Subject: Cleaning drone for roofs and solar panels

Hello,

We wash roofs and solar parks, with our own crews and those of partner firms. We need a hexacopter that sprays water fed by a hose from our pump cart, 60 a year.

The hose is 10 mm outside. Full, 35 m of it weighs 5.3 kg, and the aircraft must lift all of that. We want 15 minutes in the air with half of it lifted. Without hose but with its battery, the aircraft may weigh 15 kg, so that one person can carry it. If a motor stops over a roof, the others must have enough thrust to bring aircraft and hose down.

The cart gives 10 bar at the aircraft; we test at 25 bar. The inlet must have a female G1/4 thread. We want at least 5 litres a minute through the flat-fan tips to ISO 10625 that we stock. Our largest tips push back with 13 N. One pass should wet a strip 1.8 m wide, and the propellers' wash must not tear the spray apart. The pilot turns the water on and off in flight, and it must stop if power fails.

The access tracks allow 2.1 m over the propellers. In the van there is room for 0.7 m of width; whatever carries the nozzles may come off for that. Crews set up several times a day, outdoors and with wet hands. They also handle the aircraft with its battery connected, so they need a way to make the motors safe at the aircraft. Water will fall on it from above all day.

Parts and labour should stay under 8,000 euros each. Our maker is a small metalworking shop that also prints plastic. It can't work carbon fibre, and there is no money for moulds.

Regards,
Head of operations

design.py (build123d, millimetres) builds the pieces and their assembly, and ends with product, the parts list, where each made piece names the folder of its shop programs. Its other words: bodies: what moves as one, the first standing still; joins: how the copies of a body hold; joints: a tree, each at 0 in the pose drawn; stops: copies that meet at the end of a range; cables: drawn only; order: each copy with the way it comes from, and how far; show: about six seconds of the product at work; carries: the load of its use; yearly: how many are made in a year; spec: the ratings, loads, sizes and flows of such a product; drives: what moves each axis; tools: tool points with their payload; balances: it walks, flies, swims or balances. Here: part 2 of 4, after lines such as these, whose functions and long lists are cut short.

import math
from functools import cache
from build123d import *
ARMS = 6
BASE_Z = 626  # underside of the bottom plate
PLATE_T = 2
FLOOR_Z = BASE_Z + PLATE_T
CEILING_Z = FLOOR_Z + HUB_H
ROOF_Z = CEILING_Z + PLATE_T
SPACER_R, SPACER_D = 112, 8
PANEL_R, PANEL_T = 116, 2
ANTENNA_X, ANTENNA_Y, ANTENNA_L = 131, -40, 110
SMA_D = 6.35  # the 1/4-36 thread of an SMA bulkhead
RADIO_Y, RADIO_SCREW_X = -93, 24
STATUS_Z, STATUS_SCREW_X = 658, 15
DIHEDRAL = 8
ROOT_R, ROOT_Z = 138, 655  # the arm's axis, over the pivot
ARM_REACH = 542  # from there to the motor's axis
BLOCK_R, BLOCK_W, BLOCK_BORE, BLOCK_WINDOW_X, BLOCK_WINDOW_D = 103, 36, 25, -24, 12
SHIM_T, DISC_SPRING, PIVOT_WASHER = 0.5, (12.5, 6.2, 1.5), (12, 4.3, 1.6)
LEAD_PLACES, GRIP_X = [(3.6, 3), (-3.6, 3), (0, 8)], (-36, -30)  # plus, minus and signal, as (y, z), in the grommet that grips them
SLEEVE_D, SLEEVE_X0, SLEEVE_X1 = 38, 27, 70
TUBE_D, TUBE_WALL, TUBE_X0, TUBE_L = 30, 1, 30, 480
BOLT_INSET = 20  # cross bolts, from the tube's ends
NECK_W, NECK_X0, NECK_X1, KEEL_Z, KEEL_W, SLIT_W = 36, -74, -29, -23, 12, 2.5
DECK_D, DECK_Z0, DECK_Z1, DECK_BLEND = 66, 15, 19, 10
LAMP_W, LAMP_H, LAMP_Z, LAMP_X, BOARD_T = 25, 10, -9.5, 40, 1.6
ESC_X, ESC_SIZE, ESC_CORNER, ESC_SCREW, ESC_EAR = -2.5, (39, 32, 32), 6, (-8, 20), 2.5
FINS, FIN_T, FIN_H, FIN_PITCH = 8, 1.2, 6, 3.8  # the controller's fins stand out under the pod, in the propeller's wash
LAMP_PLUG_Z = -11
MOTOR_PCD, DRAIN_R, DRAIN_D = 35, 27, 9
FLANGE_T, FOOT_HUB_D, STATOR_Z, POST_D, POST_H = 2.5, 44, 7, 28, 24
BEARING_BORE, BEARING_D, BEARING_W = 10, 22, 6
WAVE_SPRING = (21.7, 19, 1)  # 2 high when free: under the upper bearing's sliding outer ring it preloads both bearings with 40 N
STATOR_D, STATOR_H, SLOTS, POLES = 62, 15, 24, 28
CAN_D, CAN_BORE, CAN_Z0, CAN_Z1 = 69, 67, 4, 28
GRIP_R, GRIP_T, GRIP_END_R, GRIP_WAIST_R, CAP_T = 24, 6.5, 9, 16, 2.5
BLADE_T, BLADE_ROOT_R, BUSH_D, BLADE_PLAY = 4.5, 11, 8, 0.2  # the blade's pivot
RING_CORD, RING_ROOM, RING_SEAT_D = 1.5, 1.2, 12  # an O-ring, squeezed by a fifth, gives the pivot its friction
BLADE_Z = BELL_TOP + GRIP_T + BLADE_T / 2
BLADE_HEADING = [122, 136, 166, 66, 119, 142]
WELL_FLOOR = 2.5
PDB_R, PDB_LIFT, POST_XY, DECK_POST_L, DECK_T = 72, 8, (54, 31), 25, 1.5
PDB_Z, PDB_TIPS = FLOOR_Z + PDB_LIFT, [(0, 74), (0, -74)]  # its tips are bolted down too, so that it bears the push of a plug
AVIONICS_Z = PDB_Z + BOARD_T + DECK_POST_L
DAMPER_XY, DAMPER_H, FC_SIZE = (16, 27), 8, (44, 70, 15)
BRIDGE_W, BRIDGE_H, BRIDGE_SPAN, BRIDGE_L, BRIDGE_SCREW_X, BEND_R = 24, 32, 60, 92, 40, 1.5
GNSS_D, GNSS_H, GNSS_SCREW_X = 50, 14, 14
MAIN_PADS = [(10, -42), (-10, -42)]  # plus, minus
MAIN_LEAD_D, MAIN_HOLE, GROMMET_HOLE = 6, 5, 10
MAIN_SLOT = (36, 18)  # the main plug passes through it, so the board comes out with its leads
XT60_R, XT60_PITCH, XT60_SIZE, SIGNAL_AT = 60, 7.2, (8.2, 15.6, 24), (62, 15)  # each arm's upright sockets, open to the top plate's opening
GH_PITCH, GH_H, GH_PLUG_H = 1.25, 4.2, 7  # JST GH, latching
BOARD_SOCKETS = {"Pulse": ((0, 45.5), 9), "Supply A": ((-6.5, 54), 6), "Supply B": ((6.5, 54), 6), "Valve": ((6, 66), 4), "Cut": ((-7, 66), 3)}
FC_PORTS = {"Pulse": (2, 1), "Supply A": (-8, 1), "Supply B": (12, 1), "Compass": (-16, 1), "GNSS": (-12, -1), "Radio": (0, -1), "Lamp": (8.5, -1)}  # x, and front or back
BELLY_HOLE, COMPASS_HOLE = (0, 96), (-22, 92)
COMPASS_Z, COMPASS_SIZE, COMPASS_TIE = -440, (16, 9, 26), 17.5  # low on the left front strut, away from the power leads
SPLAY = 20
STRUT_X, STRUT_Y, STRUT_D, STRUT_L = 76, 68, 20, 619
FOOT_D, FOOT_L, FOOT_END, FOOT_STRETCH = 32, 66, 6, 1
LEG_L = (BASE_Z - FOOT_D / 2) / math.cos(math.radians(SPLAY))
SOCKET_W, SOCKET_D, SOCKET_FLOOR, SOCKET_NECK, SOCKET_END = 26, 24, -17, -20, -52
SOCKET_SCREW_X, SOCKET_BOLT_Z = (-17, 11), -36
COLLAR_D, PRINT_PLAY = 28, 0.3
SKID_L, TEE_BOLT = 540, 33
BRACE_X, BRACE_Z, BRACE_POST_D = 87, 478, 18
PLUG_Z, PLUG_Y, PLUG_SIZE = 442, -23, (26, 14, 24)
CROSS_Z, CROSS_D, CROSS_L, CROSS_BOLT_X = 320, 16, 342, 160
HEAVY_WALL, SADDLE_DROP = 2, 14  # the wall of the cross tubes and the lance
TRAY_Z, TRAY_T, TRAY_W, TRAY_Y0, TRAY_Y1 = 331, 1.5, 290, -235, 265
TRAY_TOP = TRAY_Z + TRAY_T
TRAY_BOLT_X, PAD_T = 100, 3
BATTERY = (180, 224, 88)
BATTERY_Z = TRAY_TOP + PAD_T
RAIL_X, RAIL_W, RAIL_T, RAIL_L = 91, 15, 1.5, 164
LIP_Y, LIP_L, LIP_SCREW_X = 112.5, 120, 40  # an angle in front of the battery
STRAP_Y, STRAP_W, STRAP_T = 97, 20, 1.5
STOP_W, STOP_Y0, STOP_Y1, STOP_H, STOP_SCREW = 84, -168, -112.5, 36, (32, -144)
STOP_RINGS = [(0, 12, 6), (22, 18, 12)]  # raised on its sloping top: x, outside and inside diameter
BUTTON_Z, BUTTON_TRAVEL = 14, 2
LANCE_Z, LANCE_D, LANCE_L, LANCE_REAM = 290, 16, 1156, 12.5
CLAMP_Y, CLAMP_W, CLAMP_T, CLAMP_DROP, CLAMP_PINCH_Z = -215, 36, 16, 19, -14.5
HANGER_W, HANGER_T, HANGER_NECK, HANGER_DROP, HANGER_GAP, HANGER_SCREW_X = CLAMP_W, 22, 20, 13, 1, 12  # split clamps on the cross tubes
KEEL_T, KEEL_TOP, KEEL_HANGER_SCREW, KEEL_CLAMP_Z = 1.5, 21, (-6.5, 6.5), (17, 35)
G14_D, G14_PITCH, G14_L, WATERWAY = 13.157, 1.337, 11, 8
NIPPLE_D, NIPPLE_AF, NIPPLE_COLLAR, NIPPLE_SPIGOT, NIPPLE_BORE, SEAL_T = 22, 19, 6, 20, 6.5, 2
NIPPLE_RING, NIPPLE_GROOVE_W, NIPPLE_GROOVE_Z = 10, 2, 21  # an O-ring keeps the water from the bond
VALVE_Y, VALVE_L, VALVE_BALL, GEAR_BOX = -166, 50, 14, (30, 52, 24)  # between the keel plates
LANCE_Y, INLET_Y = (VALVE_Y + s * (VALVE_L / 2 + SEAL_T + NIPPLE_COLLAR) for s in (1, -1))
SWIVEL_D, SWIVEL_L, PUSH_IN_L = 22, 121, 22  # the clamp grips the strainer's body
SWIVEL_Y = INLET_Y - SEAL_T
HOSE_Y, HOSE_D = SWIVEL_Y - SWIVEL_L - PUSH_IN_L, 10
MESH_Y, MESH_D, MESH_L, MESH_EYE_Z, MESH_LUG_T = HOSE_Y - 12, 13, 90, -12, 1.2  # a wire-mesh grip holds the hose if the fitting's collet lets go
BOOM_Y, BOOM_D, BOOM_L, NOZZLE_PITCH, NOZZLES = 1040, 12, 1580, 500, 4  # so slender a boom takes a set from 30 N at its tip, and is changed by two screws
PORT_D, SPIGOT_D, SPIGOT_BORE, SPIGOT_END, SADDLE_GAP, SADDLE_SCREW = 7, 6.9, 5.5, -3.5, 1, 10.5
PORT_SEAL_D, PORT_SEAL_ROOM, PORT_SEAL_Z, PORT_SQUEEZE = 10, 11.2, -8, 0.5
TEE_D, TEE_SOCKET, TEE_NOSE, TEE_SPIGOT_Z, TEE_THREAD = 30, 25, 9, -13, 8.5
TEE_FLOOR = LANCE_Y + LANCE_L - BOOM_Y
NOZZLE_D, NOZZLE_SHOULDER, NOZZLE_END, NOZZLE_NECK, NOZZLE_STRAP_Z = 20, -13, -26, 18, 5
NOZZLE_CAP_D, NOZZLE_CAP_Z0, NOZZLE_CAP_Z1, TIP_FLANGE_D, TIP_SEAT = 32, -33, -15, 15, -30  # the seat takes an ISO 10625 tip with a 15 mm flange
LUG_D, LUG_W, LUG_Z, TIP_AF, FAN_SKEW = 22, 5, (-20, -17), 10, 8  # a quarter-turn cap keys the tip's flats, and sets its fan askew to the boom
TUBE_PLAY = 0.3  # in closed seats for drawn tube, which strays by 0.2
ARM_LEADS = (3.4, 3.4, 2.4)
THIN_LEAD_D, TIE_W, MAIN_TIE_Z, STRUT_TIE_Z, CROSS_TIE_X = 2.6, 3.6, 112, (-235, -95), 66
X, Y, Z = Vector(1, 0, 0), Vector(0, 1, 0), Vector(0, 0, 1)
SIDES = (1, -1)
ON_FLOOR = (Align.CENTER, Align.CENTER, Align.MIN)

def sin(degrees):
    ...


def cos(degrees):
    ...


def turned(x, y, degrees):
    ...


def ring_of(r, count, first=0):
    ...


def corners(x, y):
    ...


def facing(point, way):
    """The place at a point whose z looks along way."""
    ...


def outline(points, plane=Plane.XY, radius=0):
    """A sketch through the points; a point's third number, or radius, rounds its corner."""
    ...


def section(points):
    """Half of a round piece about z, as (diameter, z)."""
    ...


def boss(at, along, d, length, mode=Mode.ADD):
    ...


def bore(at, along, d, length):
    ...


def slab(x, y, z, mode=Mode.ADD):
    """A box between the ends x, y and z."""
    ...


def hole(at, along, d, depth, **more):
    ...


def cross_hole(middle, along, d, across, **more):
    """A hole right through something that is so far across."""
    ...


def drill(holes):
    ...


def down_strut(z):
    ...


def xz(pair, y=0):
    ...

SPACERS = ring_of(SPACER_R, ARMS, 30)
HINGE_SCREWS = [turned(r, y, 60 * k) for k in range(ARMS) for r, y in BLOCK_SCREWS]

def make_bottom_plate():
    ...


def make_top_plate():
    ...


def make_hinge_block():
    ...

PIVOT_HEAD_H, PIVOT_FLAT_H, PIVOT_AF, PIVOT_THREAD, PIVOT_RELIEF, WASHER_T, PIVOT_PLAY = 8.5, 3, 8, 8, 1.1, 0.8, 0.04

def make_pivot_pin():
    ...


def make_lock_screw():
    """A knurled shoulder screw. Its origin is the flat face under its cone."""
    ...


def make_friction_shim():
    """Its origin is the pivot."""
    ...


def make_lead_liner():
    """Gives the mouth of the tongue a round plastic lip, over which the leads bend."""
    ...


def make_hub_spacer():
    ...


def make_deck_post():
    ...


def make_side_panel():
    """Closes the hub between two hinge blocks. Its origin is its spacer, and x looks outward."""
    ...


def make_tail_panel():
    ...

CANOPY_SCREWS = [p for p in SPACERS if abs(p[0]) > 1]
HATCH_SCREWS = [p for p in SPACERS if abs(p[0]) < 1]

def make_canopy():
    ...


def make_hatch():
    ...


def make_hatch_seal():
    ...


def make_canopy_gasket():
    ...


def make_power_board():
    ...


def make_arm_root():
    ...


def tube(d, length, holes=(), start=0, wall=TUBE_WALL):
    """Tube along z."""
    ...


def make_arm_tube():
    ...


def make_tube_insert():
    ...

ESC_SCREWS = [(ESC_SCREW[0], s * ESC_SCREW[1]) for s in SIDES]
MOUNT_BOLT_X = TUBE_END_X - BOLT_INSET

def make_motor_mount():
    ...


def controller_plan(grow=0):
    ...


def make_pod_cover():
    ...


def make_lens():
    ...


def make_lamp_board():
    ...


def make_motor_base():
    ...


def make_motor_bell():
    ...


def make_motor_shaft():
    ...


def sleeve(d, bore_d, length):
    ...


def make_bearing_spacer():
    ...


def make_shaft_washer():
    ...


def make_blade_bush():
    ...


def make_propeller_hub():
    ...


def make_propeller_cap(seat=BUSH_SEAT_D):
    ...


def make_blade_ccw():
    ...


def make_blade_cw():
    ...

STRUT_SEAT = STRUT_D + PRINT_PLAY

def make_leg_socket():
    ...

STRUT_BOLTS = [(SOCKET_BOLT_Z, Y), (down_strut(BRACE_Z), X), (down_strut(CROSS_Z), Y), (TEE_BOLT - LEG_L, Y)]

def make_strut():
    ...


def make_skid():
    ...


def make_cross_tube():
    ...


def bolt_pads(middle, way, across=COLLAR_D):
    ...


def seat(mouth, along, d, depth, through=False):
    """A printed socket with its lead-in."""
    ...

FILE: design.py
def make_skid_tee():
    top, half, floor = 48, 22, LEG_L + SOCKET_FLOOR - STRUT_L
    with BuildPart() as part:
        boss((0, -half, 0), Y, COLLAR_D, 2 * half)
        boss((0, 0, 0), Z, COLLAR_D - 1, top)
        bolt_pads((0, 0, TEE_BOLT), Y)
        bolt_pads((0, 0, 0), X, COLLAR_D + 1)
        seat((0, -half, 0), Y, STRUT_SEAT, 2 * half, through=True)
        seat((0, 0, top), -Z, STRUT_SEAT, top - floor)
        drill([cross_hole((0, 0, TEE_BOLT), Y, 4.3, COLLAR_D), cross_hole((0, 0, 0), X, 4.3, COLLAR_D + 1)])
    return part.part


def make_foot():
    with BuildPart() as part:
        revolve(section([(0, FOOT_END), (FOOT_D, FOOT_END, 6), (FOOT_D, 16 - FOOT_L), (STRUT_D + 5, FOOT_END - FOOT_L), (STRUT_D + 1, FOOT_END - FOOT_L),
                         (STRUT_D - FOOT_STRETCH, FOOT_END + 2 - FOOT_L), (STRUT_D - FOOT_STRETCH, 0), (0, 0)]), Axis.Z)
    return part.part


def strut_x(z):
    return STRUT_X + (BASE_Z - z) * sin(SPLAY) / cos(SPLAY)


STRUT_AXIS, STRUT_ACROSS = xz(turned(0, 1, SPLAY)), xz(turned(1, 0, SPLAY))


def make_tray_clamp():
    """Its origin is where the strut's axis meets the cross tube's."""
    x, half = strut_x(CROSS_Z), 18
    mouth, bolt = TRAY_W / 2 + 4 - x, (CROSS_BOLT_X - x, 0, 0)
    with BuildPart() as part:
        boss(STRUT_AXIS * -half, STRUT_AXIS, COLLAR_D, 2 * half)
        boss((mouth, 0, 0), X, CROSS_D + 7, -mouth)
        bolt_pads((0, 0, 0), Y, COLLAR_D + 1)
        bolt_pads(bolt, Y)
        seat(STRUT_AXIS * -half, STRUT_AXIS, STRUT_SEAT, 2 * half, through=True)
        seat((mouth, 0, 0), X, CROSS_D + PRINT_PLAY, CROSS_L / 2 - x - mouth)
        drill([cross_hole((0, 0, 0), Y, 4.3, COLLAR_D + 1), cross_hole(bolt, Y, 4.3, COLLAR_D)])
    return part.part


def make_leg_brace():
    """A post from the bottom plate to a bar between the two struts. Its origin is on the post's axis, level with the bar."""
    x, high, half = strut_x(BRACE_Z) - BRACE_X, BASE_Z - BRACE_Z, 11
    with BuildPart() as part:
        boss((0, 0, -8), Z, BRACE_POST_D, high + 8)
        boss((0, 0, 0), X, 11, x)
        boss((x, -STRUT_Y, 0), Y, 13, 2 * STRUT_Y)
        bore((0, 0, -8), Z, BRACE_POST_D - 6, high - 6)
        bore((0, 0, high), -Z, 5, 10)  # for a heat-set insert
        for s in SIDES:
            middle = Vector(x, s * STRUT_Y, 0)
            boss(middle - STRUT_AXIS * half, STRUT_AXIS, COLLAR_D - 1, 2 * half)
            bolt_pads(middle, STRUT_ACROSS)
            seat(middle - STRUT_AXIS * half, STRUT_AXIS, STRUT_SEAT, 2 * half, through=True)
            drill([cross_hole(middle, STRUT_ACROSS, 4.3, COLLAR_D)])
    return part.part


HOLDER_PINCH, HOLDER_EAR = 16, 7
PLUG_X, PLUG_SCREW_Y = 6 - PLUG_SIZE[0] / 2, PLUG_Y - PLUG_SIZE[1] / 2 - 2


def make_plug_holder():
    """A slit collar on the strut, with a sleeve for the aircraft's half of the main plug."""
    (_, wide, high), play = PLUG_SIZE, PRINT_PLAY / 2
    with BuildPart() as part:
        Cylinder(COLLAR_D / 2, high + 4)
        slab((-HOLDER_EAR, HOLDER_EAR), (0, HOLDER_PINCH + 5), (-7, 7))
        slab((-20, 6), (PLUG_Y - wide / 2 - 2, -6), (-high / 2 - 2, high / 2 + 2))
        slab((-20, 6), (PLUG_Y - wide / 2 - play, PLUG_Y + wide / 2 + play), (-high / 2 - play, high / 2 + play), Mode.SUBTRACT)
        seat((0, 0, -high / 2 - 2), Z, STRUT_D + 0.1, high + 4, through=True)
        slab((-1, 1), (0, COLLAR_D), (-high, high), Mode.SUBTRACT)
        drill([cross_hole((0, HOLDER_PINCH, 0), X, 3.4, 2 * HOLDER_EAR), hole((PLUG_X, PLUG_SCREW_Y, 0), Y, 3.2, 3)])
    return part.part


# ================================================================ tray
TRAY_BOLTS = corners(TRAY_BOLT_X, STRUT_Y)
CLAMP_SCREW = (0, CLAMP_Y)
RAIL_HOLE_X = TRAY_BOLT_X - RAIL_X
LIP_SCREWS = [(s * LIP_SCREW_X, LIP_Y + RAIL_HOLE_X) for s in SIDES]
STOP_SCREWS = [(s * STOP_SCREW[0], STOP_SCREW[1]) for s in SIDES]
STRAP_X = (BATTERY[0] + STRAP_T) / 2
STOP_LEAD = (26, -127)


def tray_plan(grow=0):
    with BuildSketch() as plan:
        with Locations((0, (TRAY_Y0 + TRAY_Y1) / 2)):
            SlotOverall(TRAY_Y1 - TRAY_Y0 + 2 * grow, TRAY_W + 2 * grow, rotation=90)
    return plan.sketch


def make_tray():
    with BuildPart() as part:
        with BuildSketch():
            add(tray_plan())
            with Locations(*[(s * 46, y) for s in SIDES for y in (-50, 50)]):  # windows under the battery
                RectangleRounded(72, 78, 12, mode=Mode.SUBTRACT)
            with Locations((0, 190)):
                RectangleRounded(150, 96, 40, mode=Mode.SUBTRACT)
            with Locations(*corners(STRAP_X, STRAP_Y)):
                SlotOverall(STRAP_W + 6, 4, rotation=90, mode=Mode.SUBTRACT)
            for d, places in ((4.5, TRAY_BOLTS + LIP_SCREWS + STOP_SCREWS + [CLAMP_SCREW]), (GROMMET_HOLE, [STOP_LEAD])):
                with Locations(*places):
                    Circle(d / 2, mode=Mode.SUBTRACT)
        extrude(amount=TRAY_T)
    return part.part


def make_battery_pad():
    with BuildPart() as part:
        with BuildSketch():
            RectangleRounded(BATTERY[0] - 8, 18, 4)
        extrude(amount=PAD_T)
    return part.part


def make_tray_saddle():
    """An eye on the cross tube, so that the tray's bolt clamps through it and not on the tube."""
    half = [(6.5, -SADDLE_DROP), (11, -4), (11, 4), (6.5, TRAY_Z - CROSS_Z)]
    with BuildPart() as part:
        extrude(outline(half + [(-y, z) for y, z in half[::-1]], Plane.YZ), 8, both=True)
        seat((-8, 0, 0), X, CROSS_D + PRINT_PLAY, 16, through=True)
        Hole(2.15)
    return part.part


RAIL_HOLES, LIP_HOLES = ([hole((RAIL_HOLE_X, s * y, 0), Z, 4.5, RAIL_T + 2) for s in SIDES] for y in (STRUT_Y, LIP_SCREW_X))


def angle_bar(length, holes):
    with BuildPart() as part:
        extrude(outline([(0, 0), (RAIL_W, 0), (RAIL_W, RAIL_T), (RAIL_T, RAIL_T), (RAIL_T, RAIL_W), (0, RAIL_W)], Plane.XZ), length / 2, both=True)
        drill(holes)
    return part.part


def make_battery_rail():
    return angle_bar(RAIL_L, RAIL_HOLES)


def make_battery_lip():
    return angle_bar(LIP_L, LIP_HOLES)


def make_battery_stop():
    """Holds the battery from behind, and guards the motor-cut button. Its origin is the middle of its rear edge."""
    length, wall = STOP_Y1 - STOP_Y0, 2.5
    side = lambda w: outline([(w, -w), (length - w, -w), (length - w, STOP_H - w), (26, STOP_H - w, 8), (w, 30 - w, 3)], Plane.YZ)
    with BuildPart() as part:
        extrude(side(0), STOP_W / 2, both=True)
        chamfer([e for face in part.faces().filter_by(Axis.X) for e in face.edges() if e.center().Z > 1], 1.5)
        extrude(side(wall), STOP_W / 2 - wall, both=True, mode=Mode.SUBTRACT)
        for x, y in STOP_SCREWS:
            boss((x, y - STOP_Y0, 0), Z, 11, STOP_H - 3)
            bore((x, y - STOP_Y0, 0), Z, 5, 10)
        for s in SIDES:
            slab((s * 13, s * 16), (-12, 1), (0, 24))
        slope = Vector(0, 30 - STOP_H, 26)
        for x, outside, inside in STOP_RINGS:
            middle = Vector(x, 13, (30 + STOP_H) / 2)
            boss(middle - slope.normalized(), slope, outside, 2.5)
            bore(middle, slope, inside, 2)
        bore((0, 0, BUTTON_Z), Y, 16.2, wall)
    return part.part


# ================================================================ spray line
CLAMP_TOP, CLAMP_SEAT, HANGER_SEAT = TRAY_Z - LANCE_Z, SWIVEL_D + 0.05, LANCE_D + 0.05
CLAMP_OUTLINE = [(-CLAMP_W / 2, -CLAMP_DROP, 2), (CLAMP_W / 2, -CLAMP_DROP, 2), (CLAMP_W / 2, CLAMP_TOP), (-CLAMP_W / 2, CLAMP_TOP)]
CLAMP_WINDOW = (22, 11)


def keel_holes(y, z):
    return [hole((s * CLAMP_W / 2, y, z), X * -s, 3.3, 10.5, tap=4, tap_depth=8) for s in SIDES]


CLAMP_HOLES = [hole((0, 0, CLAMP_TOP), -Z, 3.3, 11, tap=4, tap_depth=8), *[h for z in KEEL_CLAMP_Z for h in keel_holes(0, z)],
               hole((CLAMP_W / 2, 0, CLAMP_PINCH_Z), -X, 4.5, CLAMP_W / 2 + 0.5), hole((-CLAMP_W / 2, 0, CLAMP_PINCH_Z), X, 3.3, CLAMP_W / 2 + 2, tap=4, tap_depth=CLAMP_W / 2 + 0.5)]


def make_lance_clamp():
    with BuildPart() as part:
        extrude(outline(CLAMP_OUTLINE, Plane.XZ), CLAMP_T / 2, both=True)
        drill([cross_hole((0, 0, 0), Y, CLAMP_SEAT, CLAMP_T), cross_hole((0, 0, CLAMP_WINDOW[0]), Y, CLAMP_WINDOW[1], CLAMP_T)])
        with Locations(facing((0, -CLAMP_T / 2, 0), Y)):
            Cone(CLAMP_SEAT / 2 + 0.3, CLAMP_SEAT / 2, 0.3, align=ON_FLOOR, mode=Mode.SUBTRACT)
        slab((-SLIT_W / 2, SLIT_W / 2), (-CLAMP_T, CLAMP_T), (-CLAMP_DROP, 0), Mode.SUBTRACT)
        drill(CLAMP_HOLES)
    return part.part


KEEL_SCREWS = [(y + KEEL_HANGER_SCREW[0], KEEL_HANGER_SCREW[1]) for y in (STRUT_Y, -STRUT_Y)] + [(CLAMP_Y, z) for z in KEEL_CLAMP_Z]


def make_keel_plate():
    """Drawn flat: x runs forward along the lance, and y upward from its axis."""
    nose, tail, top = STRUT_Y + 2, CLAMP_Y - CLAMP_T / 2, CLAMP_TOP - 0.5
    with BuildPart() as part:
        with BuildSketch():
            add(outline([(nose, 0, 4), (nose, 13, 4), (-STRUT_Y / 2, KEEL_TOP, 20), (VALVE_Y + 32, KEEL_TOP, 20), (CLAMP_Y + 15, top, 10), (tail, top, 3),
                         (tail, KEEL_CLAMP_Z[0] - 7, 3), (CLAMP_Y + 12, KEEL_CLAMP_Z[0] - 7, 10), (-STRUT_Y - 44, -HANGER_DROP, 20), (-STRUT_Y / 2, -HANGER_DROP, 20)]))
            with Locations(*KEEL_SCREWS):
                Circle(2.15, mode=Mode.SUBTRACT)
            with Locations((-STRUT_Y / 4, 5)):
                SlotOverall(STRUT_Y, 14, mode=Mode.SUBTRACT)
        extrude(amount=KEEL_T)
    return part.part


HANGER_EYE_Z, HANGER_EYE_D = CROSS_Z - LANCE_Z, CROSS_D + TUBE_PLAY
HANGER_HALF = [(HANGER_W / 2, HANGER_GAP / 2), (HANGER_W / 2, 12), (HANGER_NECK / 2, 17, 8), (HANGER_NECK / 2, CLAMP_TOP)]
HANGER_OUTLINE = HANGER_HALF + [(-p[0], *p[1:]) for p in HANGER_HALF[::-1]]
HANGER_HOLES = [hole((s * HANGER_SCREW_X, 0, HANGER_GAP / 2), Z, 3.3, 11.5, tap=4, tap_depth=9) for s in SIDES] + keel_holes(*KEEL_HANGER_SCREW)
HANGER_CAP_OUTLINE = [(s * (HANGER_W / 2 - 2), z) for s in SIDES for z in (-HANGER_DROP, -HANGER_GAP / 2)[::s]]
HANGER_CAP_HOLES = [hole((s * HANGER_SCREW_X, 0, -HANGER_DROP), Z, 4.5, HANGER_DROP + 2) for s in SIDES]


def make_lance_hanger():
    with BuildPart() as part:
        extrude(outline(HANGER_OUTLINE, Plane.XZ), HANGER_T / 2, both=True)
        drill([cross_hole((0, 0, 0), Y, HANGER_SEAT, HANGER_T), cross_hole((0, 0, HANGER_EYE_Z), Y, 4.2, HANGER_T), cross_hole((0, 0, HANGER_EYE_Z), X, HANGER_EYE_D, HANGER_W)])
        with Locations(facing((HANGER_NECK / 2, 0, HANGER_EYE_Z), -X)):
            Cone(HANGER_EYE_D / 2 + 0.3, HANGER_EYE_D / 2, 0.3, align=ON_FLOOR, mode=Mode.SUBTRACT)
        drill(HANGER_HOLES)
    return part.part


def make_hanger_cap():
    with BuildPart() as part:
        extrude(outline(HANGER_CAP_OUTLINE, Plane.XZ), HANGER_T / 2, both=True)
        drill([cross_hole((0, 0, 0), Y, HANGER_SEAT, HANGER_T), *HANGER_CAP_HOLES])
    return part.part


NOZZLE_X = [(i - (NOZZLES - 1) / 2) * NOZZLE_PITCH for i in range(NOZZLES)]
BOOM_HOLES = [hole((0, -BOOM_D / 2, 0), Y, PORT_D, BOOM_D / 2)] + [hole((BOOM_D / 2, 0, x), -X, PORT_D, BOOM_D / 2) for x in NOZZLE_X]
LANCE_HOLES = [hole((0, 0, 0), Z, LANCE_REAM - 0.2, NIPPLE_SPIGOT + 3, ream=LANCE_REAM, countersink=LANCE_REAM + 1)]


def make_lance():
    with BuildPart() as part:
        add(tube(LANCE_D, LANCE_L, wall=HEAVY_WALL))
        drill(LANCE_HOLES)
        Cone(LANCE_REAM / 2 + 0.5, LANCE_REAM / 2, 0.5, align=ON_FLOOR, mode=Mode.SUBTRACT)
    return part.part


def make_boom():
    return tube(BOOM_D, BOOM_L, BOOM_HOLES, -BOOM_L / 2)


NIPPLE_SPIGOT_D, NIPPLE_GROOVE_D, RELIEF_W = LANCE_REAM - 0.15, LANCE_REAM - 2 * RING_ROOM, 2.5
NIPPLE_TOP = NIPPLE_COLLAR + NIPPLE_SPIGOT


def make_pipe_nipple():
    start, end = NIPPLE_GROOVE_Z, NIPPLE_GROOVE_Z + NIPPLE_GROOVE_W
    groove = [(NIPPLE_SPIGOT_D, start), (NIPPLE_GROOVE_D, start), (NIPPLE_GROOVE_D, end), (NIPPLE_SPIGOT_D, end)]
    with BuildPart() as part:
        revolve(section([(NIPPLE_BORE, -G14_L), (G14_D - 2, -G14_L), (G14_D, 1 - G14_L), (G14_D, -RELIEF_W), (11.2, -RELIEF_W), (11.2, 0), (NIPPLE_D, 0), (NIPPLE_D, NIPPLE_COLLAR),
                         (NIPPLE_SPIGOT_D, NIPPLE_COLLAR), *groove, (NIPPLE_SPIGOT_D, NIPPLE_TOP - 0.5), (NIPPLE_SPIGOT_D - 1, NIPPLE_TOP), (NIPPLE_BORE, NIPPLE_TOP)]), Axis.Z)
        for s in SIDES:
            slab((s * NIPPLE_AF / 2, s * NIPPLE_D), (-NIPPLE_D, NIPPLE_D), (0, NIPPLE_COLLAR), Mode.SUBTRACT)
    return part.part


SADDLE_FACE, SADDLE_SCREWS = -SADDLE_GAP / 2, [(0, s * SADDLE_SCREW) for s in SIDES]
TEE_MOUTH, TEE_SEAT = TEE_FLOOR - TEE_SOCKET, LANCE_D + TUBE_PLAY
TEE_OUTSIDE = [(TEE_D - 10, TEE_MOUTH), (TEE_D - 7, TEE_FLOOR), (TEE_D, TEE_FLOOR + 3.5), (TEE_D, SADDLE_FACE)]
TEE_INSIDE = [(TEE_SEAT + 1, TEE_MOUTH), (TEE_SEAT, TEE_MOUTH + 0.5), (TEE_SEAT, TEE_FLOOR), (SPIGOT_BORE, TEE_FLOOR)]
TEE_CAP_EDGE = [(TEE_D - 2, TEE_NOSE), (TEE_D, TEE_NOSE - 1)]
TEE_SPIGOT = (SPIGOT_D, SPIGOT_BORE, SPIGOT_END - TEE_SPIGOT_Z)


def boom_seat():
    bore((-TEE_D, 0, 0), X, BOOM_D, 2 * TEE_D)


def make_boom_tee():
    with BuildPart() as part:
        revolve(section([(SPIGOT_BORE, SADDLE_FACE), *TEE_INSIDE[::-1], *TEE_OUTSIDE]), Axis.Z)
        boom_seat()
        bore((0, 0, 0), -Z, PORT_SEAL_ROOM, -PORT_SEAL_Z)
        bore((0, 0, 0), -Z, PORT_D, -TEE_SPIGOT_Z)
        drill([hole((*p, SADDLE_FACE), -Z, 3.3, TEE_THREAD + 2, tap=4, tap_depth=TEE_THREAD) for p in SADDLE_SCREWS])
    return part.part


def make_tee_cap():
    with BuildPart() as part:
        revolve(section([(0, TEE_NOSE), *TEE_CAP_EDGE, (TEE_D, -SADDLE_FACE), (0, -SADDLE_FACE)]), Axis.Z)
        boom_seat()
        with Locations(*SADDLE_SCREWS):
            Hole(2.25)
    return part.part


def make_tee_spigot():
    return sleeve(*TEE_SPIGOT)


# ================================================================ bought parts
def screw(kind, d, length):
    """kind: "cap" ISO 4762, "button" ISO 7380, "sunk" ISO 10642 or "tapping"."""
    tip = [(0, -length), (0.77 * d, -length), (d, 0.12 * d - length)]
    head = {"cap": [(d, 0), (1.5 * d + 1, 0), (1.5 * d + 1, 0.9 * d), (1.35 * d + 0.9, d), (0, d)],
            "button": [(d, 0), (1.9 * d, 0), (1.9 * d, 0.08 * d), (1.6 * d, 0.33 * d), (0.8 * d, 0.55 * d), (0, 0.55 * d)],
            "sunk": [(d, -0.62 * d), (2.24 * d, 0), (0, 0)],
            "tapping": [(d, 0), (1.9 * d, 0), (1.9 * d, 0.48 * d), (1.27 * d, 0.83 * d), (0, 0.83 * d)]}[kind]
    with BuildPart() as part:
        revolve(section(tip + head), Axis.Z)
        with BuildSketch(Plane.XY.offset(head[-1][1])):
            RegularPolygon(0.31 * d, 6, major_radius=False)
        extrude(amount=-0.4 * d, mode=Mode.SUBTRACT)
    return part.part


def locknut(d, flats, hexagon, high):
    with BuildPart() as part:
        with BuildSketch():
            RegularPolygon(flats / 2, 6, major_radius=False)
        extrude(amount=hexagon)
        Cylinder(0.47 * flats, high, align=ON_FLOOR)
        Hole(d / 2)
    return part.part


def round_part(points):
    with BuildPart() as part:
        revolve(section(points), Axis.Z)
    return part.part


def make_stator():
    with BuildPart() as part:
        with BuildSketch():
            Circle(22)
            Circle(POST_D / 2, mode=Mode.SUBTRACT)
            with PolarLocations(STATOR_D / 2 - 0.65, SLOTS):
                Rectangle(1, 6.4)
            with PolarLocations(26, SLOTS):
                Rectangle(9, 3)
        extrude(amount=STATOR_H)
        with Locations((0, 0, STATOR_H / 2)):
            with PolarLocations(26, SLOTS):
                Box(6.4, 5.6, STATOR_H + 4)  # the coils
    return part.part


def make_magnet_ring():
    with BuildPart() as part:
        revolve(section([(CAN_BORE, CAN_Z0), (CAN_D, CAN_Z0), (CAN_D, CAN_Z1), (CAN_BORE, CAN_Z1)]), Axis.Z)
        with Locations((0, 0, STATOR_Z)):
            with PolarLocations(STATOR_D / 2 + 1.55, POLES):
                Box(2.1, 5.6, STATOR_H, align=ON_FLOOR)
    return part.part


def gh_nose(pins):
    """Half the length and half the width of a JST GH plug."""
    return (pins + 1) * GH_PITCH / 2, 1.5


def make_gh_socket(pins):
    x, y = gh_nose(pins)
    with BuildPart() as part:
        slab((-x - 1, x + 1), (-y - 0.6, y + 0.6), (0, GH_H))
        slab((-x, x), (-y, y), (1, GH_H), Mode.SUBTRACT)
    return part.part


def make_gh_plug(pins):
    x, y = gh_nose(pins)
    with BuildPart() as part:
        slab((-x - 0.01, x + 0.01), (-y - 0.01, y + 0.01), (1, GH_PLUG_H))
        slab((-x + 0.6, x - 0.6), (-y - 1.2, 0), (GH_H + 0.3, GH_PLUG_H))  # the latch's tab
    return part.part


def xt60_half(male):
    """An upright XT60 socket on z = 0, or the plug that stands on it. Two cut corners key them."""
    wide, long, high = XT60_SIZE
    def plan(inset, z):
        x, y = wide / 2 - inset, long / 2 - inset
        return outline([(x, y), (-x, y), (-x, 2.5 - y), (2.5 - x, -y), (x - 2.5, -y), (x, 2.5 - y)], Plane.XY.offset(z))

    with BuildPart() as part:
        extrude(plan(0, high / 3 * male), high / 3 * (1 + male))
        extrude(plan(0.9 + 0.01 * male, high / 3), high / 3, mode=Mode.SUBTRACT if male else Mode.ADD)
    return part.part


LAMP_PLUG = facing((ESC_X + ESC_SIZE[0] / 2 - GH_H, 0, LAMP_PLUG_Z), X)


def make_speed_controller():
    """Its origin lies on the underside of the pod's deck."""
    x, y = gh_nose(2)
    with BuildPart() as part:
        extrude(controller_plan(), -ESC_SIZE[2])
        with Locations((ESC_X, 0, -ESC_SIZE[2] - FIN_H / 2)), GridLocations(0, FIN_PITCH, 1, FINS):
            Box(ESC_SIZE[0] - 4, FIN_T, FIN_H)
        with Locations(Pos(0, 0, -DECK_Z0) * LAMP_PLUG * Pos(0, 0, 1)):
            Box(2 * x, 2 * y, GH_H, align=ON_FLOOR, mode=Mode.SUBTRACT)
        with BuildSketch():
            with Locations((ESC_SCREW[0], 0)):
                SlotCenterToCenter(2 * ESC_SCREW[1], 8, rotation=90)
            with Locations(*ESC_SCREWS):
                Circle(1.7, mode=Mode.SUBTRACT)
        extrude(amount=-ESC_EAR)
    return part.part


def case(size, holes, corner=3):
    """A closed unit that stands on z = 0, with M3 holes in its underside."""
    with BuildPart() as part:
        extrude(outline(corners(size[0] / 2, size[1] / 2), radius=corner), size[2])
        chamfer(part.edges().group_by(Axis.Z)[-1], 1.5)
        for p in holes:
            bore((*p, 0), Z, 3, 7)
    return part.part


FC_PORT_Z, FC_PORT_DEPTH = 8, 2


def make_flight_controller():
    with BuildPart() as part:
        add(case(FC_SIZE, corners(*DAMPER_XY)))
        for x, end in FC_PORTS.values():  # latching sockets
            slab((x - 3.3, x + 3.3), (end * (FC_SIZE[1] / 2 - FC_PORT_DEPTH), end * FC_SIZE[1]), (FC_PORT_Z - 2, FC_PORT_Z + 2), Mode.SUBTRACT)
    return part.part


def make_compass():
    """Lies on a tube along z, toward y, with a tab at each end for a cable tie."""
    (wide, thick, long), r = COMPASS_SIZE, STRUT_D / 2
    with BuildPart() as part:
        slab((-wide / 2, wide / 2), (r - 3, r + thick), (-long / 2, long / 2))
        chamfer(part.faces().sort_by(Axis.Y)[-1].edges(), 1.5)
        slab((-2, 2), (r - 1, r + THIN_LEAD_D), (-COMPASS_TIE - 4, COMPASS_TIE + 4))
        bore((0, 0, -long), Z, STRUT_D + 0.06, 2 * long)
    return part.part


GNSS_SCREWS = [(s * GNSS_SCREW_X, 0) for s in SIDES]
RADIO_SCREWS = [(s * RADIO_SCREW_X, 0) for s in SIDES]


def make_gnss():
    with BuildPart() as part:
        revolve(section([(0, 0), (GNSS_D, 0), (GNSS_D, GNSS_H, 5), (0, GNSS_H)]), Axis.Z)
        for p in GNSS_SCREWS:
            bore((*p, 0), Z, 3, 7)
    return part.part


def make_damper():
    return round_part([(0, 5), (3, 5), (3, 0), (9, 0), (9, 1), (7.5, DAMPER_H / 2), (9, DAMPER_H - 1), (9, DAMPER_H), (3, DAMPER_H), (3, DAMPER_H + 5), (0, DAMPER_H + 5)])


def make_status_lamp():
    with BuildPart() as part:
        with BuildSketch():
            SlotCenterToCenter(2 * STATUS_SCREW_X, 7)
            with Locations(*[(s * STATUS_SCREW_X, 0) for s in SIDES]):
                Circle(1.2, mode=Mode.SUBTRACT)
        extrude(amount=1.5)
        extrude(outline(corners(11, 8), radius=4), 10)
        chamfer(part.edges().group_by(Axis.Z)[-1], 2)
    return part.part


def make_antenna():
    return round_part([(0, -ANTENNA_L), (5, -ANTENNA_L, 2), (7, -24), (9, -20), (9, 0), (SMA_D, 0), (SMA_D, 7), (0, 7)])


def grommet(sheet):
    return round_part([(6.5, -1.5), (14, -1.5), (14, 0), (GROMMET_HOLE, 0), (GROMMET_HOLE, sheet), (14, sheet), (14, sheet + 1.5), (6.5, sheet + 1.5)])


def make_main_grommet():
    long, wide = MAIN_SLOT
    with BuildPart() as part:
        for lip, z, thick in ((2, -1.5, 1.5), (0, 0, PLATE_T), (2, PLATE_T, 1.5)):
            with BuildSketch(Plane.XY.offset(z)):
                SlotOverall(long + 2 * lip, wide + 2 * lip)
            extrude(amount=thick)
        with Locations(*[(x, 0) for x, _ in MAIN_PADS]):
            Hole(MAIN_LEAD_D / 2 + 0.1)
    return part.part


def make_arm_grommet():
    """Drawn in the arm's place. It is slit to each of its holes, which is not drawn"""
    start, end = GRIP_X
    with BuildPart() as part:
        boss((start, 0, 0), X, BLOCK_BORE + 0.4, end - start)
        for (y, z), d in zip(LEAD_PLACES, ARM_LEADS):
            bore((start, y, z), X, d + 0.1, end - start)
    return part.part


def make_edge_trim():
    with BuildPart() as part:
        extrude(Plane.XY.offset(-2.5) * tray_plan(2), TRAY_T + 5)
        chamfer(part.edges().filter_by(Plane.XY), 1.2)
        extrude(tray_plan(-5), 10, both=True, mode=Mode.SUBTRACT)
        extrude(tray_plan(), TRAY_T, mode=Mode.SUBTRACT)
    return part.part


def make_battery():
    wide, long, high = BATTERY
    with BuildPart() as part:
        extrude(outline([(-wide / 2, 0), (wide / 2, 0), (wide / 2, high), (-wide / 2, high)], Plane.XZ, 8), long / 2, both=True)
        chamfer(part.edges().filter_by(Plane.XZ), 3)
        extrude(outline(corners(wide / 2 - 14, STRAP_Y - 14), Plane.XY.offset(high - 1), 5), 1, mode=Mode.SUBTRACT)
        rear = Plane.XZ.offset(long / 2)
        with BuildSketch(rear):  # the gauge: a sunk panel with its button and four lamps
            with Locations((-4, high - 16)):
                RectangleRounded(76, 20, 4)
            with Locations((-28, high - 16)):
                Circle(7, mode=Mode.SUBTRACT)
            with Locations((6, high - 16)), GridLocations(11, 0, 4, 1):
                Rectangle(5, 7, mode=Mode.SUBTRACT)
            with Locations((-60, high - 18)):
                RectangleRounded(16, 14, 2)
            with Locations((-2, high - 36)):
                RectangleRounded(22, 9, 2)
        extrude(amount=-2, mode=Mode.SUBTRACT)
        slab((wide / 2, wide / 2 + 5), (-70, -46), (56, 72))  # the leads' outlet
    return part.part


def make_strap():
    x, top, low = BATTERY[0] / 2, BATTERY_Z + BATTERY[2] - TRAY_Z, 0
    loop = lambda t: outline([(-x - t, low - t, 0.5 + t), (x + t, low - t, 0.5 + t), (x + t, top + t, 8 + t), (-x - t, top + t, 8 + t)], Plane.XZ)
    with BuildPart() as part:
        extrude(loop(STRAP_T), STRAP_W / 2, both=True)
        extrude(loop(0), STRAP_W / 2, both=True, mode=Mode.SUBTRACT)
    return part.part


def cable_tie(d, lead):
    """Round a tube along z, and round two leads that lie on it toward y."""
    def loop(t):
        r, w, top = d / 2 + t, lead + 0.8 + t, d / 2 + lead + t
        with BuildSketch() as plan:
            Circle(r)
            add(outline([(r, 0), (w, top, lead / 2 + t), (-w, top, lead / 2 + t), (-r, 0)]))
        return plan.sketch

    with BuildPart() as part:
        extrude(loop(1), TIE_W / 2, both=True)
        slab((-2.5, 2.5), (-d / 2 - 4, 0), (-2.8, 2.8))
        extrude(loop(0), TIE_W, both=True, mode=Mode.SUBTRACT)
    return part.part


def o_ring(inside):
    with BuildPart() as part:
        Torus((inside + RING_CORD) / 2, RING_CORD / 2)
    return part.part


def plug_half(male):
    """Half of the main connector; the chamfered corner of its nose keys it. The battery has the socket, so that no live pin lies open."""
    with BuildPart() as part:
        Box(*PLUG_SIZE)
        fillet(part.edges().filter_by(Axis.X), 3)
        w, h = (4.52, 9.02) if male else (4.5, 9)
        nose = outline([(-w, -h), (w, -h), (w, 5), (0.5, h), (-w, h)], Plane.YZ.offset(PLUG_SIZE[0] / (2 if male else -2)))
        extrude(nose, 10, mode=Mode.ADD if male else Mode.SUBTRACT)
        if male:
            bore((0, -PLUG_SIZE[1] / 2, 0), Y, 2.2, 6)
    return part.part


def make_switch_body():
    return round_part([(0, -28), (16, -28), (16, 0), (22, 0), (22, 2), (10.2, 2), (10.2, -8), (0, -8)])


def make_switch_button():
    return round_part([(0, BUTTON_TRAVEL - 8), (10, BUTTON_TRAVEL - 8), (10, 2 + BUTTON_TRAVEL), (21, 2 + BUTTON_TRAVEL), (21, 10, 3), (0, 10)])


PORT_DEPTH = G14_L - SEAL_T + 2


def make_valve_body():
    with BuildPart() as part:
        with BuildSketch(Plane.XZ):
            RegularPolygon(11, 6, major_radius=False, rotation=30)
        extrude(amount=VALVE_L / 2, both=True)
        boss((0, 0, 0), Z, 20, 13)
        extrude(outline(corners(GEAR_BOX[0] / 2, GEAR_BOX[1] / 2), Plane.XY.offset(13), 5), GEAR_BOX[2])  # motor and gearing
        bore((0, -VALVE_L / 2, 0), Y, WATERWAY, VALVE_L)
        for s in SIDES:
            bore((0, s * VALVE_L / 2, 0), Y * -s, G14_D, PORT_DEPTH)
        bore((0, 0, -8), Z, VALVE_BALL + 0.06, 16)
        bore((0, 0, 0), Z, 6.06, 30)
    return part.part


def make_valve_ball():
    with BuildPart() as part:
        boss((0, 0, -7.95), Z, VALVE_BALL, 15.9)
        boss((0, 0, 0), Z, 6, 29.9)
        drill([cross_hole((0, 0, 0), X, WATERWAY, VALVE_BALL)])
    return part.part

def make_double_nipple():
    with BuildPart() as part:
        with BuildSketch():
            RegularPolygon(NIPPLE_AF / 2, 6, major_radius=False)
        extrude(amount=NIPPLE_COLLAR)
        boss((0, 0, -G14_L), Z, G14_D, NIPPLE_COLLAR + 2 * G14_L)
        Hole(WATERWAY / 2)
    return part.part


def make_swivel():
    end, shoulder = SWIVEL_L, SWIVEL_Y - CLAMP_Y + CLAMP_T / 2
    return round_part([(G14_D, 0), (SWIVEL_D - 1, 0), (SWIVEL_D, 0.5), (SWIVEL_D, shoulder), (26, shoulder), (26, 50), (22, 52), (22, 60), (18, 64), (18, end),
                       (G14_D, end), (G14_D, end - PORT_DEPTH), (WATERWAY, end - PORT_DEPTH), (WATERWAY, PORT_DEPTH), (G14_D, PORT_DEPTH)])


def make_push_in():
    with BuildPart() as part:
        with BuildSketch():
            RegularPolygon(8.5, 6, major_radius=False)
        extrude(amount=7)
        revolve(section([(0, -8), (G14_D, -8), (G14_D, 0), (17, 0), (17, PUSH_IN_L - 5), (0, PUSH_IN_L - 5)]), Axis.Z)
        Hole(WATERWAY / 2)
        bore((0, 0, 3), Z, HOSE_D + 0.2, PUSH_IN_L)
        bore((0, 0, PUSH_IN_L - 12), Z, 13, PUSH_IN_L)
    return part.part


def make_hose_collar():
    return round_part([(HOSE_D + 0.2, -7), (13, -7), (13, 0), (19, 0), (19, 5), (HOSE_D + 0.2, 5)])


def make_hose_grip():
    """Drawn in the lance's place: the mesh on the hose with its eye, and the wire to a lug under the head of the lance clamp's screw."""
    side, tail, eye = CLAMP_W / 2, CLAMP_Y - CLAMP_T / 2 - 5, Vector(0, MESH_Y - 4, MESH_EYE_Z)
    wire = Vector(side + MESH_LUG_T / 2, tail + 1.5, CLAMP_PINCH_Z) - eye
    with BuildPart() as part:
        boss((0, MESH_Y, 0), -Y, MESH_D, MESH_L)
        boss((0, MESH_Y - 4, 0), -Z, 4, 2 - MESH_EYE_Z)
        bore((0, MESH_Y, 0), -Y, HOSE_D + 0.2, MESH_L)
        boss(eye, wire, 2, wire.length)
        slab((side, side + MESH_LUG_T), (tail, CLAMP_Y), (CLAMP_PINCH_Z - 2.5, CLAMP_PINCH_Z + 2.5))
        boss((side, CLAMP_Y, CLAMP_PINCH_Z), X, 9, MESH_LUG_T)
        bore((side, CLAMP_Y, CLAMP_PINCH_Z), X, 4.3, MESH_LUG_T)
    return part.part


STRAINER_D, STRAINER_L, TIP_D, END_CAP_GRIP = 11, 15, 12, 14


def make_boom_plug():
    return round_part([(BOOM_D, -END_CAP_GRIP), (BOOM_D + 3, -END_CAP_GRIP), (BOOM_D + 4, 1 - END_CAP_GRIP), (BOOM_D + 4, 4), (BOOM_D + 2, 6), (BOOM_D + 2, 13), (BOOM_D, 14), (0, 14),
                       (0, 10), (BOOM_D - 2, 10), (BOOM_D - 2, 0), (BOOM_D, 0)])


def make_port_seal():
    with BuildPart() as part:
        boss((0, 0, PORT_SEAL_Z), Z, PORT_SEAL_D, -PORT_SEAL_Z)
        Hole(SPIGOT_D / 2 - 0.1)
        bore((-PORT_SEAL_D, 0, 0), X, BOOM_D - 2 * PORT_SQUEEZE, 2 * PORT_SEAL_D)
    return part.part


def saddle_plan(z):
    return outline(corners(NOZZLE_D / 2 - 2, SADDLE_SCREW + 4), Plane.XY.offset(z), 4)


def make_nozzle_body():
    with BuildPart() as part:
        extrude(saddle_plan(SADDLE_FACE), -9)
        revolve(section([(0, SADDLE_FACE), (NOZZLE_D, SADDLE_FACE), (NOZZLE_D, NOZZLE_SHOULDER), (NOZZLE_NECK, NOZZLE_SHOULDER), (NOZZLE_NECK, NOZZLE_END + 0.5),
                         (NOZZLE_NECK - 1, NOZZLE_END), (0, NOZZLE_END)]), Axis.Z)
        with BuildSketch(Plane.XY.offset(LUG_Z[0])):  # the bayonet's lugs
            Circle(LUG_D / 2)
            Rectangle(LUG_D + 2, LUG_W, rotation=FAN_SKEW, mode=Mode.INTERSECT)
        extrude(amount=LUG_Z[1] - LUG_Z[0])
        boom_seat()
        bore((0, 0, 0), -Z, PORT_SEAL_ROOM, -PORT_SEAL_Z)
        boss((0, 0, PORT_SEAL_Z), Z, SPIGOT_D, SPIGOT_END - PORT_SEAL_Z)
        Hole(SPIGOT_BORE / 2)
        bore((0, 0, NOZZLE_END), Z, STRAINER_D, STRAINER_L)
        for p in SADDLE_SCREWS:
            bore((*p, SADDLE_FACE), -Z, 3, 8)
    return part.part


def make_nozzle_strap():
    with BuildPart() as part:
        extrude(saddle_plan(-SADDLE_FACE), NOZZLE_STRAP_Z + SADDLE_FACE)
        boss((2 - NOZZLE_D / 2, 0, 0), X, BOOM_D + 5, NOZZLE_D - 4)
        split(bisect_by=Plane.XY.offset(-SADDLE_FACE), keep=Keep.TOP)
        boom_seat()
        for p in SADDLE_SCREWS:
            bore((*p, 0), Z, 3.4, NOZZLE_STRAP_Z)
            bore((*p, NOZZLE_STRAP_Z), Z, 6, NOZZLE_STRAP_Z)
    return part.part


def tip_key(play):
    """The tip's round shank with its two flats."""
    with BuildSketch() as key:
        Circle((TIP_D + play) / 2)
        Rectangle(2 * TIP_D, TIP_AF + play, mode=Mode.INTERSECT)
    return key.sketch


def make_nozzle_cap():
    wide = LUG_W + 0.2
    with BuildPart() as part:
        revolve(section([(NOZZLE_CAP_D - 6, NOZZLE_CAP_Z1), (NOZZLE_CAP_D, NOZZLE_CAP_Z1 - 6), (NOZZLE_CAP_D, NOZZLE_CAP_Z0 + 3), (NOZZLE_CAP_D - 6, NOZZLE_CAP_Z0), (0, NOZZLE_CAP_Z0),
                         (0, TIP_SEAT), (NOZZLE_NECK + 0.2, TIP_SEAT), (NOZZLE_NECK + 0.2, NOZZLE_CAP_Z1)]), Axis.Z)
        extrude(tip_key(0.15), NOZZLE_CAP_Z0, mode=Mode.SUBTRACT)
        for p in ring_of(NOZZLE_CAP_D / 2 + 1.5, 8, 22.5):  # flutes for the fingers
            bore((*p, NOZZLE_CAP_Z0), Z, 8, NOZZLE_CAP_Z1 - NOZZLE_CAP_Z0)
        # the lugs enter along y and run a quarter turn to their stops along x
        for high, areas in ((-LUG_Z[0], [corners(wide / 2, LUG_D)]),
                            (LUG_Z[1] - LUG_Z[0] + 0.2, [[(s * x, s * y) for x, y in ((-wide / 2, -wide / 2), (LUG_D, -wide / 2), (LUG_D, LUG_D), (-wide / 2, LUG_D))] for s in SIDES])):
            for area in areas:
                with BuildSketch(Plane.XY.offset(LUG_Z[0] - 0.2)):
                    Circle(LUG_D / 2 + 0.15)
                    add(outline(area), mode=Mode.INTERSECT)
                extrude(amount=high, mode=Mode.SUBTRACT)
    return part.part


def make_strainer():
    return round_part([(PORT_D, -1.5), (TIP_FLANGE_D, -1.5), (TIP_FLANGE_D, 0), (STRAINER_D - 1, 0), (STRAINER_D - 1, STRAINER_L - 1), (PORT_D, STRAINER_L - 1)])


def make_spray_tip():
    flange = NOZZLE_END - 1.5 - TIP_SEAT
    with BuildPart() as part:
        revolve(section([(PORT_D, flange), (TIP_FLANGE_D, flange), (TIP_FLANGE_D, 0), (TIP_D, 0), (TIP_D, -13, 2), (1.2, -13), (1.2, -10), (PORT_D, -8)]), Axis.Z)
        for s in SIDES:
            slab((-TIP_D, TIP_D), (s * TIP_AF / 2, s * TIP_D), (-13, 0), Mode.SUBTRACT)
        extrude(outline([(-1.6, -13.1), (1.6, -13.1), (0.4, -10.5), (-0.4, -10.5)], Plane.YZ), TIP_D, both=True, mode=Mode.SUBTRACT)
    return part.part


# ================================================================ places
ALONG_X, FORWARD, REARWARD, UPSIDE_DOWN = Rot(0, 90, 0), Rot(-90, 0, 0), Rot(90, 0, 0), Rot(180, 0, 0)
HUB = Pos()
SECTOR = [Rot(0, 0, 60 * k) for k in range(ARMS)]
ARM = [s * Pos(ROOT_R, 0, ROOT_Z) * Rot(0, -DIHEDRAL, 0) for s in SECTOR]
POD = [a * Pos(ARM_REACH, 0, 0) for a in ARM]
MOTOR = [p * Pos(0, 0, DECK_Z1) for p in POD]
ROTOR = [m * Rot(0, 0, BLADE_HEADING[k] - 60 * k) for k, m in enumerate(MOTOR)]
BLADE = [r * Rot(0, 0, half) * Pos(GRIP_R, 0, BLADE_Z) for r in ROTOR for half in (0, 180)]
LAMP = [p * Pos(0, 0, LAMP_Z) * Plane.YZ.location for p in POD]
PANEL = [Rot(0, 0, 30 + 60 * k) * Pos(SPACER_R, 0, FLOOR_Z) for k in range(ARMS)]
TAIL = 4  # the panel that looks back
LEG = [Rot(0, 0, half) for half in (0, 180)]
STRUT = [leg * Pos(STRUT_X, y, BASE_Z) * Rot(0, -SPLAY, 0) for leg in LEG for y in (-STRUT_Y, STRUT_Y)]
SKID = [leg * Pos(STRUT_X, 0, BASE_Z) * Rot(0, -SPLAY, 0) * Pos(0, 0, -LEG_L) for leg in LEG]
TRAY_CLAMP = [leg * Pos(strut_x(CROSS_Z), y, CROSS_Z) for leg in LEG for y in (-STRUT_Y, STRUT_Y)]
HOLDER = STRUT[0] * Pos(0, 0, down_strut(PLUG_Z))
LINE = Pos(0, 0, LANCE_Z)
NOZZLE = [LINE * Pos(x, BOOM_Y, 0) for x in NOZZLE_X]
TEE = LINE * Pos(0, BOOM_Y, 0) * FORWARD
NIPPLE, DOUBLE_NIPPLE = (LINE * Pos(0, y, 0) * FORWARD for y in (LANCE_Y - NIPPLE_COLLAR, INLET_Y))
HANGER = [LINE * Pos(0, y, 0) for y in (-STRUT_Y, STRUT_Y)]
FRONT_STRUT = {1: STRUT[1], -1: STRUT[2] * Rot(0, 0, 180)}  # right and left, each with y forward
MAIN_TIE, CROSS_TIE = HOLDER * Pos(0, 0, MAIN_TIE_Z) * Rot(0, 0, 135), Pos(CROSS_TIE_X, STRUT_Y, CROSS_Z) * ALONG_X
COMPASS = FRONT_STRUT[-1] * Pos(0, 0, COMPASS_Z)
STRUT_TIE = [FRONT_STRUT[s] * Pos(0, 0, z) for s in SIDES for z in STRUT_TIE_Z] + [COMPASS * Pos(0, 0, s * COMPASS_TIE) for s in SIDES]
PDB_TOP = PDB_Z + BOARD_T
ARM_SOCKET = [s * Pos(XT60_R, 0, PDB_TOP) for s in SECTOR]
SIGNAL_SOCKET = [Pos(*turned(*SIGNAL_AT, 60 * k), PDB_TOP) for k in range(ARMS)]
BOARD_SOCKET = {name: Pos(*at, PDB_TOP) for name, (at, _) in BOARD_SOCKETS.items()}
BUTTON = Pos(0, STOP_Y0, TRAY_TOP + BUTTON_Z) * REARWARD
STATUS = Pos(0, -PANEL_R - PANEL_T, STATUS_Z) * REARWARD
FC_Z = AVIONICS_Z + DECK_T + DAMPER_H
GNSS_Z = AVIONICS_Z + DECK_T + BRIDGE_H
# cross bolts: the place of the hole's middle, its way, and the width that the bolt draws together
ARM_BOLTS = [b for a, p in zip(ARM, POD) for b in ((a * Pos(TUBE_X0 + BOLT_INSET, 0, 0), Y, SLEEVE_D), (p * Pos(MOUNT_BOLT_X, 0, 0), Y, NECK_W + 2 * WASHER_T))]
HANGER_BOLTS = [(h * Pos(0, 0, HANGER_EYE_Z), Y * s, HANGER_T) for h, s in zip(HANGER, (-1, 1))]
STRUT_ENDS = (-1, 1, -1, 1)  # the bolts' heads look away from the other strut
SOCKET_BOLTS = [(s * Pos(0, 0, SOCKET_BOLT_Z), Y * end, SOCKET_D) for s, end in zip(STRUT, STRUT_ENDS)]
LEG_BOLTS = [b for s, c, end in zip(STRUT, TRAY_CLAMP, STRUT_ENDS) for b in (
    *[(s * Pos(0, 0, z), way * (end if way == Y else 1), across) for (z, way), across in zip(STRUT_BOLTS[1:], (COLLAR_D, COLLAR_D + 1, COLLAR_D))],
    (c * Pos(CROSS_BOLT_X - strut_x(CROSS_Z), 0, 0), Y * end, COLLAR_D), (s * Pos(0, 0, -LEG_L), X, COLLAR_D + 1))]


def head_of(bolt):
    place, way, across = bolt
    return place * facing(way * across / 2, way)


def nut_of(bolt):
    place, way, across = bolt
    return place * facing(way * -across / 2, -way)


def from_above(points, z):
    return [Pos(x, y, z) for x, y in points]


def from_below(points, z):
    return [Pos(x, y, z) * UPSIDE_DOWN for x, y in points]


if __name__ == "__main__":
    hinge_block, pivot_pin, lock_screw, hub_spacer, side_panel = make_hinge_block(), make_pivot_pin(), make_lock_screw(), make_hub_spacer(), make_side_panel()
    friction_shim, lead_liner, arm_grommet, disc_spring = make_friction_shim(), make_lead_liner(), make_arm_grommet(), sleeve(*DISC_SPRING)
    arm_socket, arm_plug, wave_spring, pivot_washer = xt60_half(False), xt60_half(True), sleeve(*WAVE_SPRING), sleeve(*PIVOT_WASHER)
    gh_socket, gh_plug = ({pins: make(pins) for pins in (2, 3, 4, 6, 9)} for make in (make_gh_socket, make_gh_plug))
    deck_post, damper, antenna, hub_grommet = make_deck_post(), make_damper(), make_antenna(), grommet(PLATE_T)
    arm_root, arm_tube, tube_insert, motor_mount = make_arm_root(), make_arm_tube(), make_tube_insert(), make_motor_mount()
    pod_cover, lens, lamp_board, speed_controller = make_pod_cover(), make_lens(), make_lamp_board(), make_speed_controller()
    motor_base, motor_bell, motor_shaft, stator, magnet_ring = make_motor_base(), make_motor_bell(), make_motor_shaft(), make_stator(), make_magnet_ring()
    bearing_spacer, shaft_washer, blade_bush = make_bearing_spacer(), make_shaft_washer(), make_blade_bush()
    outer_ring, inner_ring = sleeve(BEARING_D, 14.3, BEARING_W), sleeve(13.8, BEARING_BORE, BEARING_W)
    propeller_hub, propeller_cap, blade_ccw, blade_cw = make_propeller_hub(), make_propeller_cap(), make_blade_ccw(), make_blade_cw()
    leg_socket, strut, skid, skid_tee, foot = make_leg_socket(), make_strut(), make_skid(), make_skid_tee(), make_foot()
    leg_brace, tray_clamp, cross_tube, tray_saddle = make_leg_brace(), make_tray_clamp(), make_cross_tube(), make_tray_saddle()
    battery_rail, battery_pad, strap = make_battery_rail(), make_battery_pad(), make_strap()
    lance_hanger, hanger_cap, keel_plate, boom_plug, port_seal = make_lance_hanger(), make_hanger_cap(), make_keel_plate(), make_boom_plug(), make_port_seal()
    nozzle_body, nozzle_strap, nozzle_cap, strainer, spray_tip = make_nozzle_body(), make_nozzle_strap(), make_nozzle_cap(), make_strainer(), make_spray_tip()
    lead_grommet = sleeve(DRAIN_D, DRAIN_D - 1.4, DECK_Z1 - DECK_Z0 + FLANGE_T + 0.5)
    friction_ring, bonded_seal, strut_tie = o_ring(BUSH_D), sleeve(20.6, 13.7, SEAL_T), cable_tie(STRUT_D, THIN_LEAD_D)
    board_spacer, brass_insert, sma_nut = sleeve(7, 3.2, PDB_LIFT), round_part([(4, 0), (5, 0), (5, -8), (4, -8)]), locknut(SMA_D, 8, 2, 2)
    nut_m3, nut_m4, washer_m4 = locknut(3, 5.5, 2.4, 4), locknut(4, 7, 3.2, 5), sleeve(9, 4.3, WASHER_T)
    button = {size: screw("button", *size) for size in ((3, 6), (3, 8), (3, 16), (3, 20), (4, 8), (4, 10), (4, 14), (4, 30), (4, 35))}
    cap = {size: screw("cap", *size) for size in ((3, 6), (3, 12), (3, 14), (3, 20), (4, 16), (4, 20), (4, 30), (4, 35), (4, 45))}
    sunk_m4, tapping = screw("sunk", 4, 10), screw("tapping", 2.2, 6.5)
    radio_screws = [(x, RADIO_Y) for x, _ in RADIO_SCREWS]
    bridge_screws = [(s * BRIDGE_SCREW_X, 0) for s in SIDES]

    assembly = Compound(children=[
        Pos(0, 0, BASE_Z) * make_bottom_plate(),  # Bottom plate-1
        Pos(0, 0, CEILING_Z) * make_top_plate(),  # Top plate-1
        *[a * hinge_block for a in ARM],  # Hinge block
        *[p * button[4, 8] for p in from_below(HINGE_SCREWS, BASE_Z) + from_above(HINGE_SCREWS, ROOF_Z)],  # Hinge screw
        *[p * hub_spacer for p in PANEL],  # Hub spacer
        *[p * button[3, 8] for p in from_below(SPACERS, BASE_Z)],  # Spacer screw
        *[p * side_panel for k, p in enumerate(PANEL) if k != TAIL],  # Side panel
        PANEL[TAIL] * make_tail_panel(),  # Tail panel-1
        STATUS * make_status_lamp(),  # Status lamp-1
        *[STATUS * Pos(s * STATUS_SCREW_X, 0, 1.5) * tapping for s in SIDES],  # Lamp screw
        Pos(0, 0, ROOF_Z) * make_canopy_gasket(),  # Canopy gasket-1
        Pos(0, 0, ROOF_Z) * make_canopy(),  # Canopy-1
        Pos(0, 0, ROOF_Z) * make_hatch_seal(),  # Hatch seal-1
        Pos(0, 0, ROOF_Z) * make_hatch(),  # Hatch-1
        *[p * cap[3, 12] for p in from_above(CANOPY_SCREWS + HATCH_SCREWS, ROOF_Z + WELL_FLOOR)],  # Canopy screw
        *[p * hub_grommet for p in from_above([BELLY_HOLE, COMPASS_HOLE], BASE_Z)],  # Grommet
        Pos(0, MAIN_PADS[0][1], BASE_Z) * make_main_grommet(),  # Main grommet-1

        *[p * board_spacer for p in from_above(corners(*POST_XY) + PDB_TIPS, FLOOR_Z)],  # Board spacer
        Pos(0, 0, PDB_Z) * make_power_board(),  # Power board-1
        *[p * arm_socket for p in ARM_SOCKET],  # Arm socket
        *[p * arm_plug for p in ARM_SOCKET],  # Arm plug
        *[p * gh_socket[2] for p in SIGNAL_SOCKET],  # Signal socket
        *[p * gh_plug[2] for p in SIGNAL_SOCKET],  # Signal plug
        BOARD_SOCKET["Pulse"] * gh_socket[9],  # Pulse socket-1
        BOARD_SOCKET["Pulse"] * gh_plug[9],  # Pulse plug-1
        *[BOARD_SOCKET[name] * gh_socket[6] for name in ("Supply A", "Supply B")],  # Supply socket
        *[BOARD_SOCKET[name] * gh_plug[6] for name in ("Supply A", "Supply B")],  # Supply plug
        BOARD_SOCKET["Valve"] * gh_socket[4],  # Valve socket-1
        BOARD_SOCKET["Valve"] * gh_plug[4],  # Valve plug-1
        BOARD_SOCKET["Cut"] * gh_socket[3],  # Cut socket-1
        BOARD_SOCKET["Cut"] * gh_plug[3],  # Cut plug-1
        *[p * deck_post for p in from_above(corners(*POST_XY), PDB_Z + BOARD_T)],  # Deck post
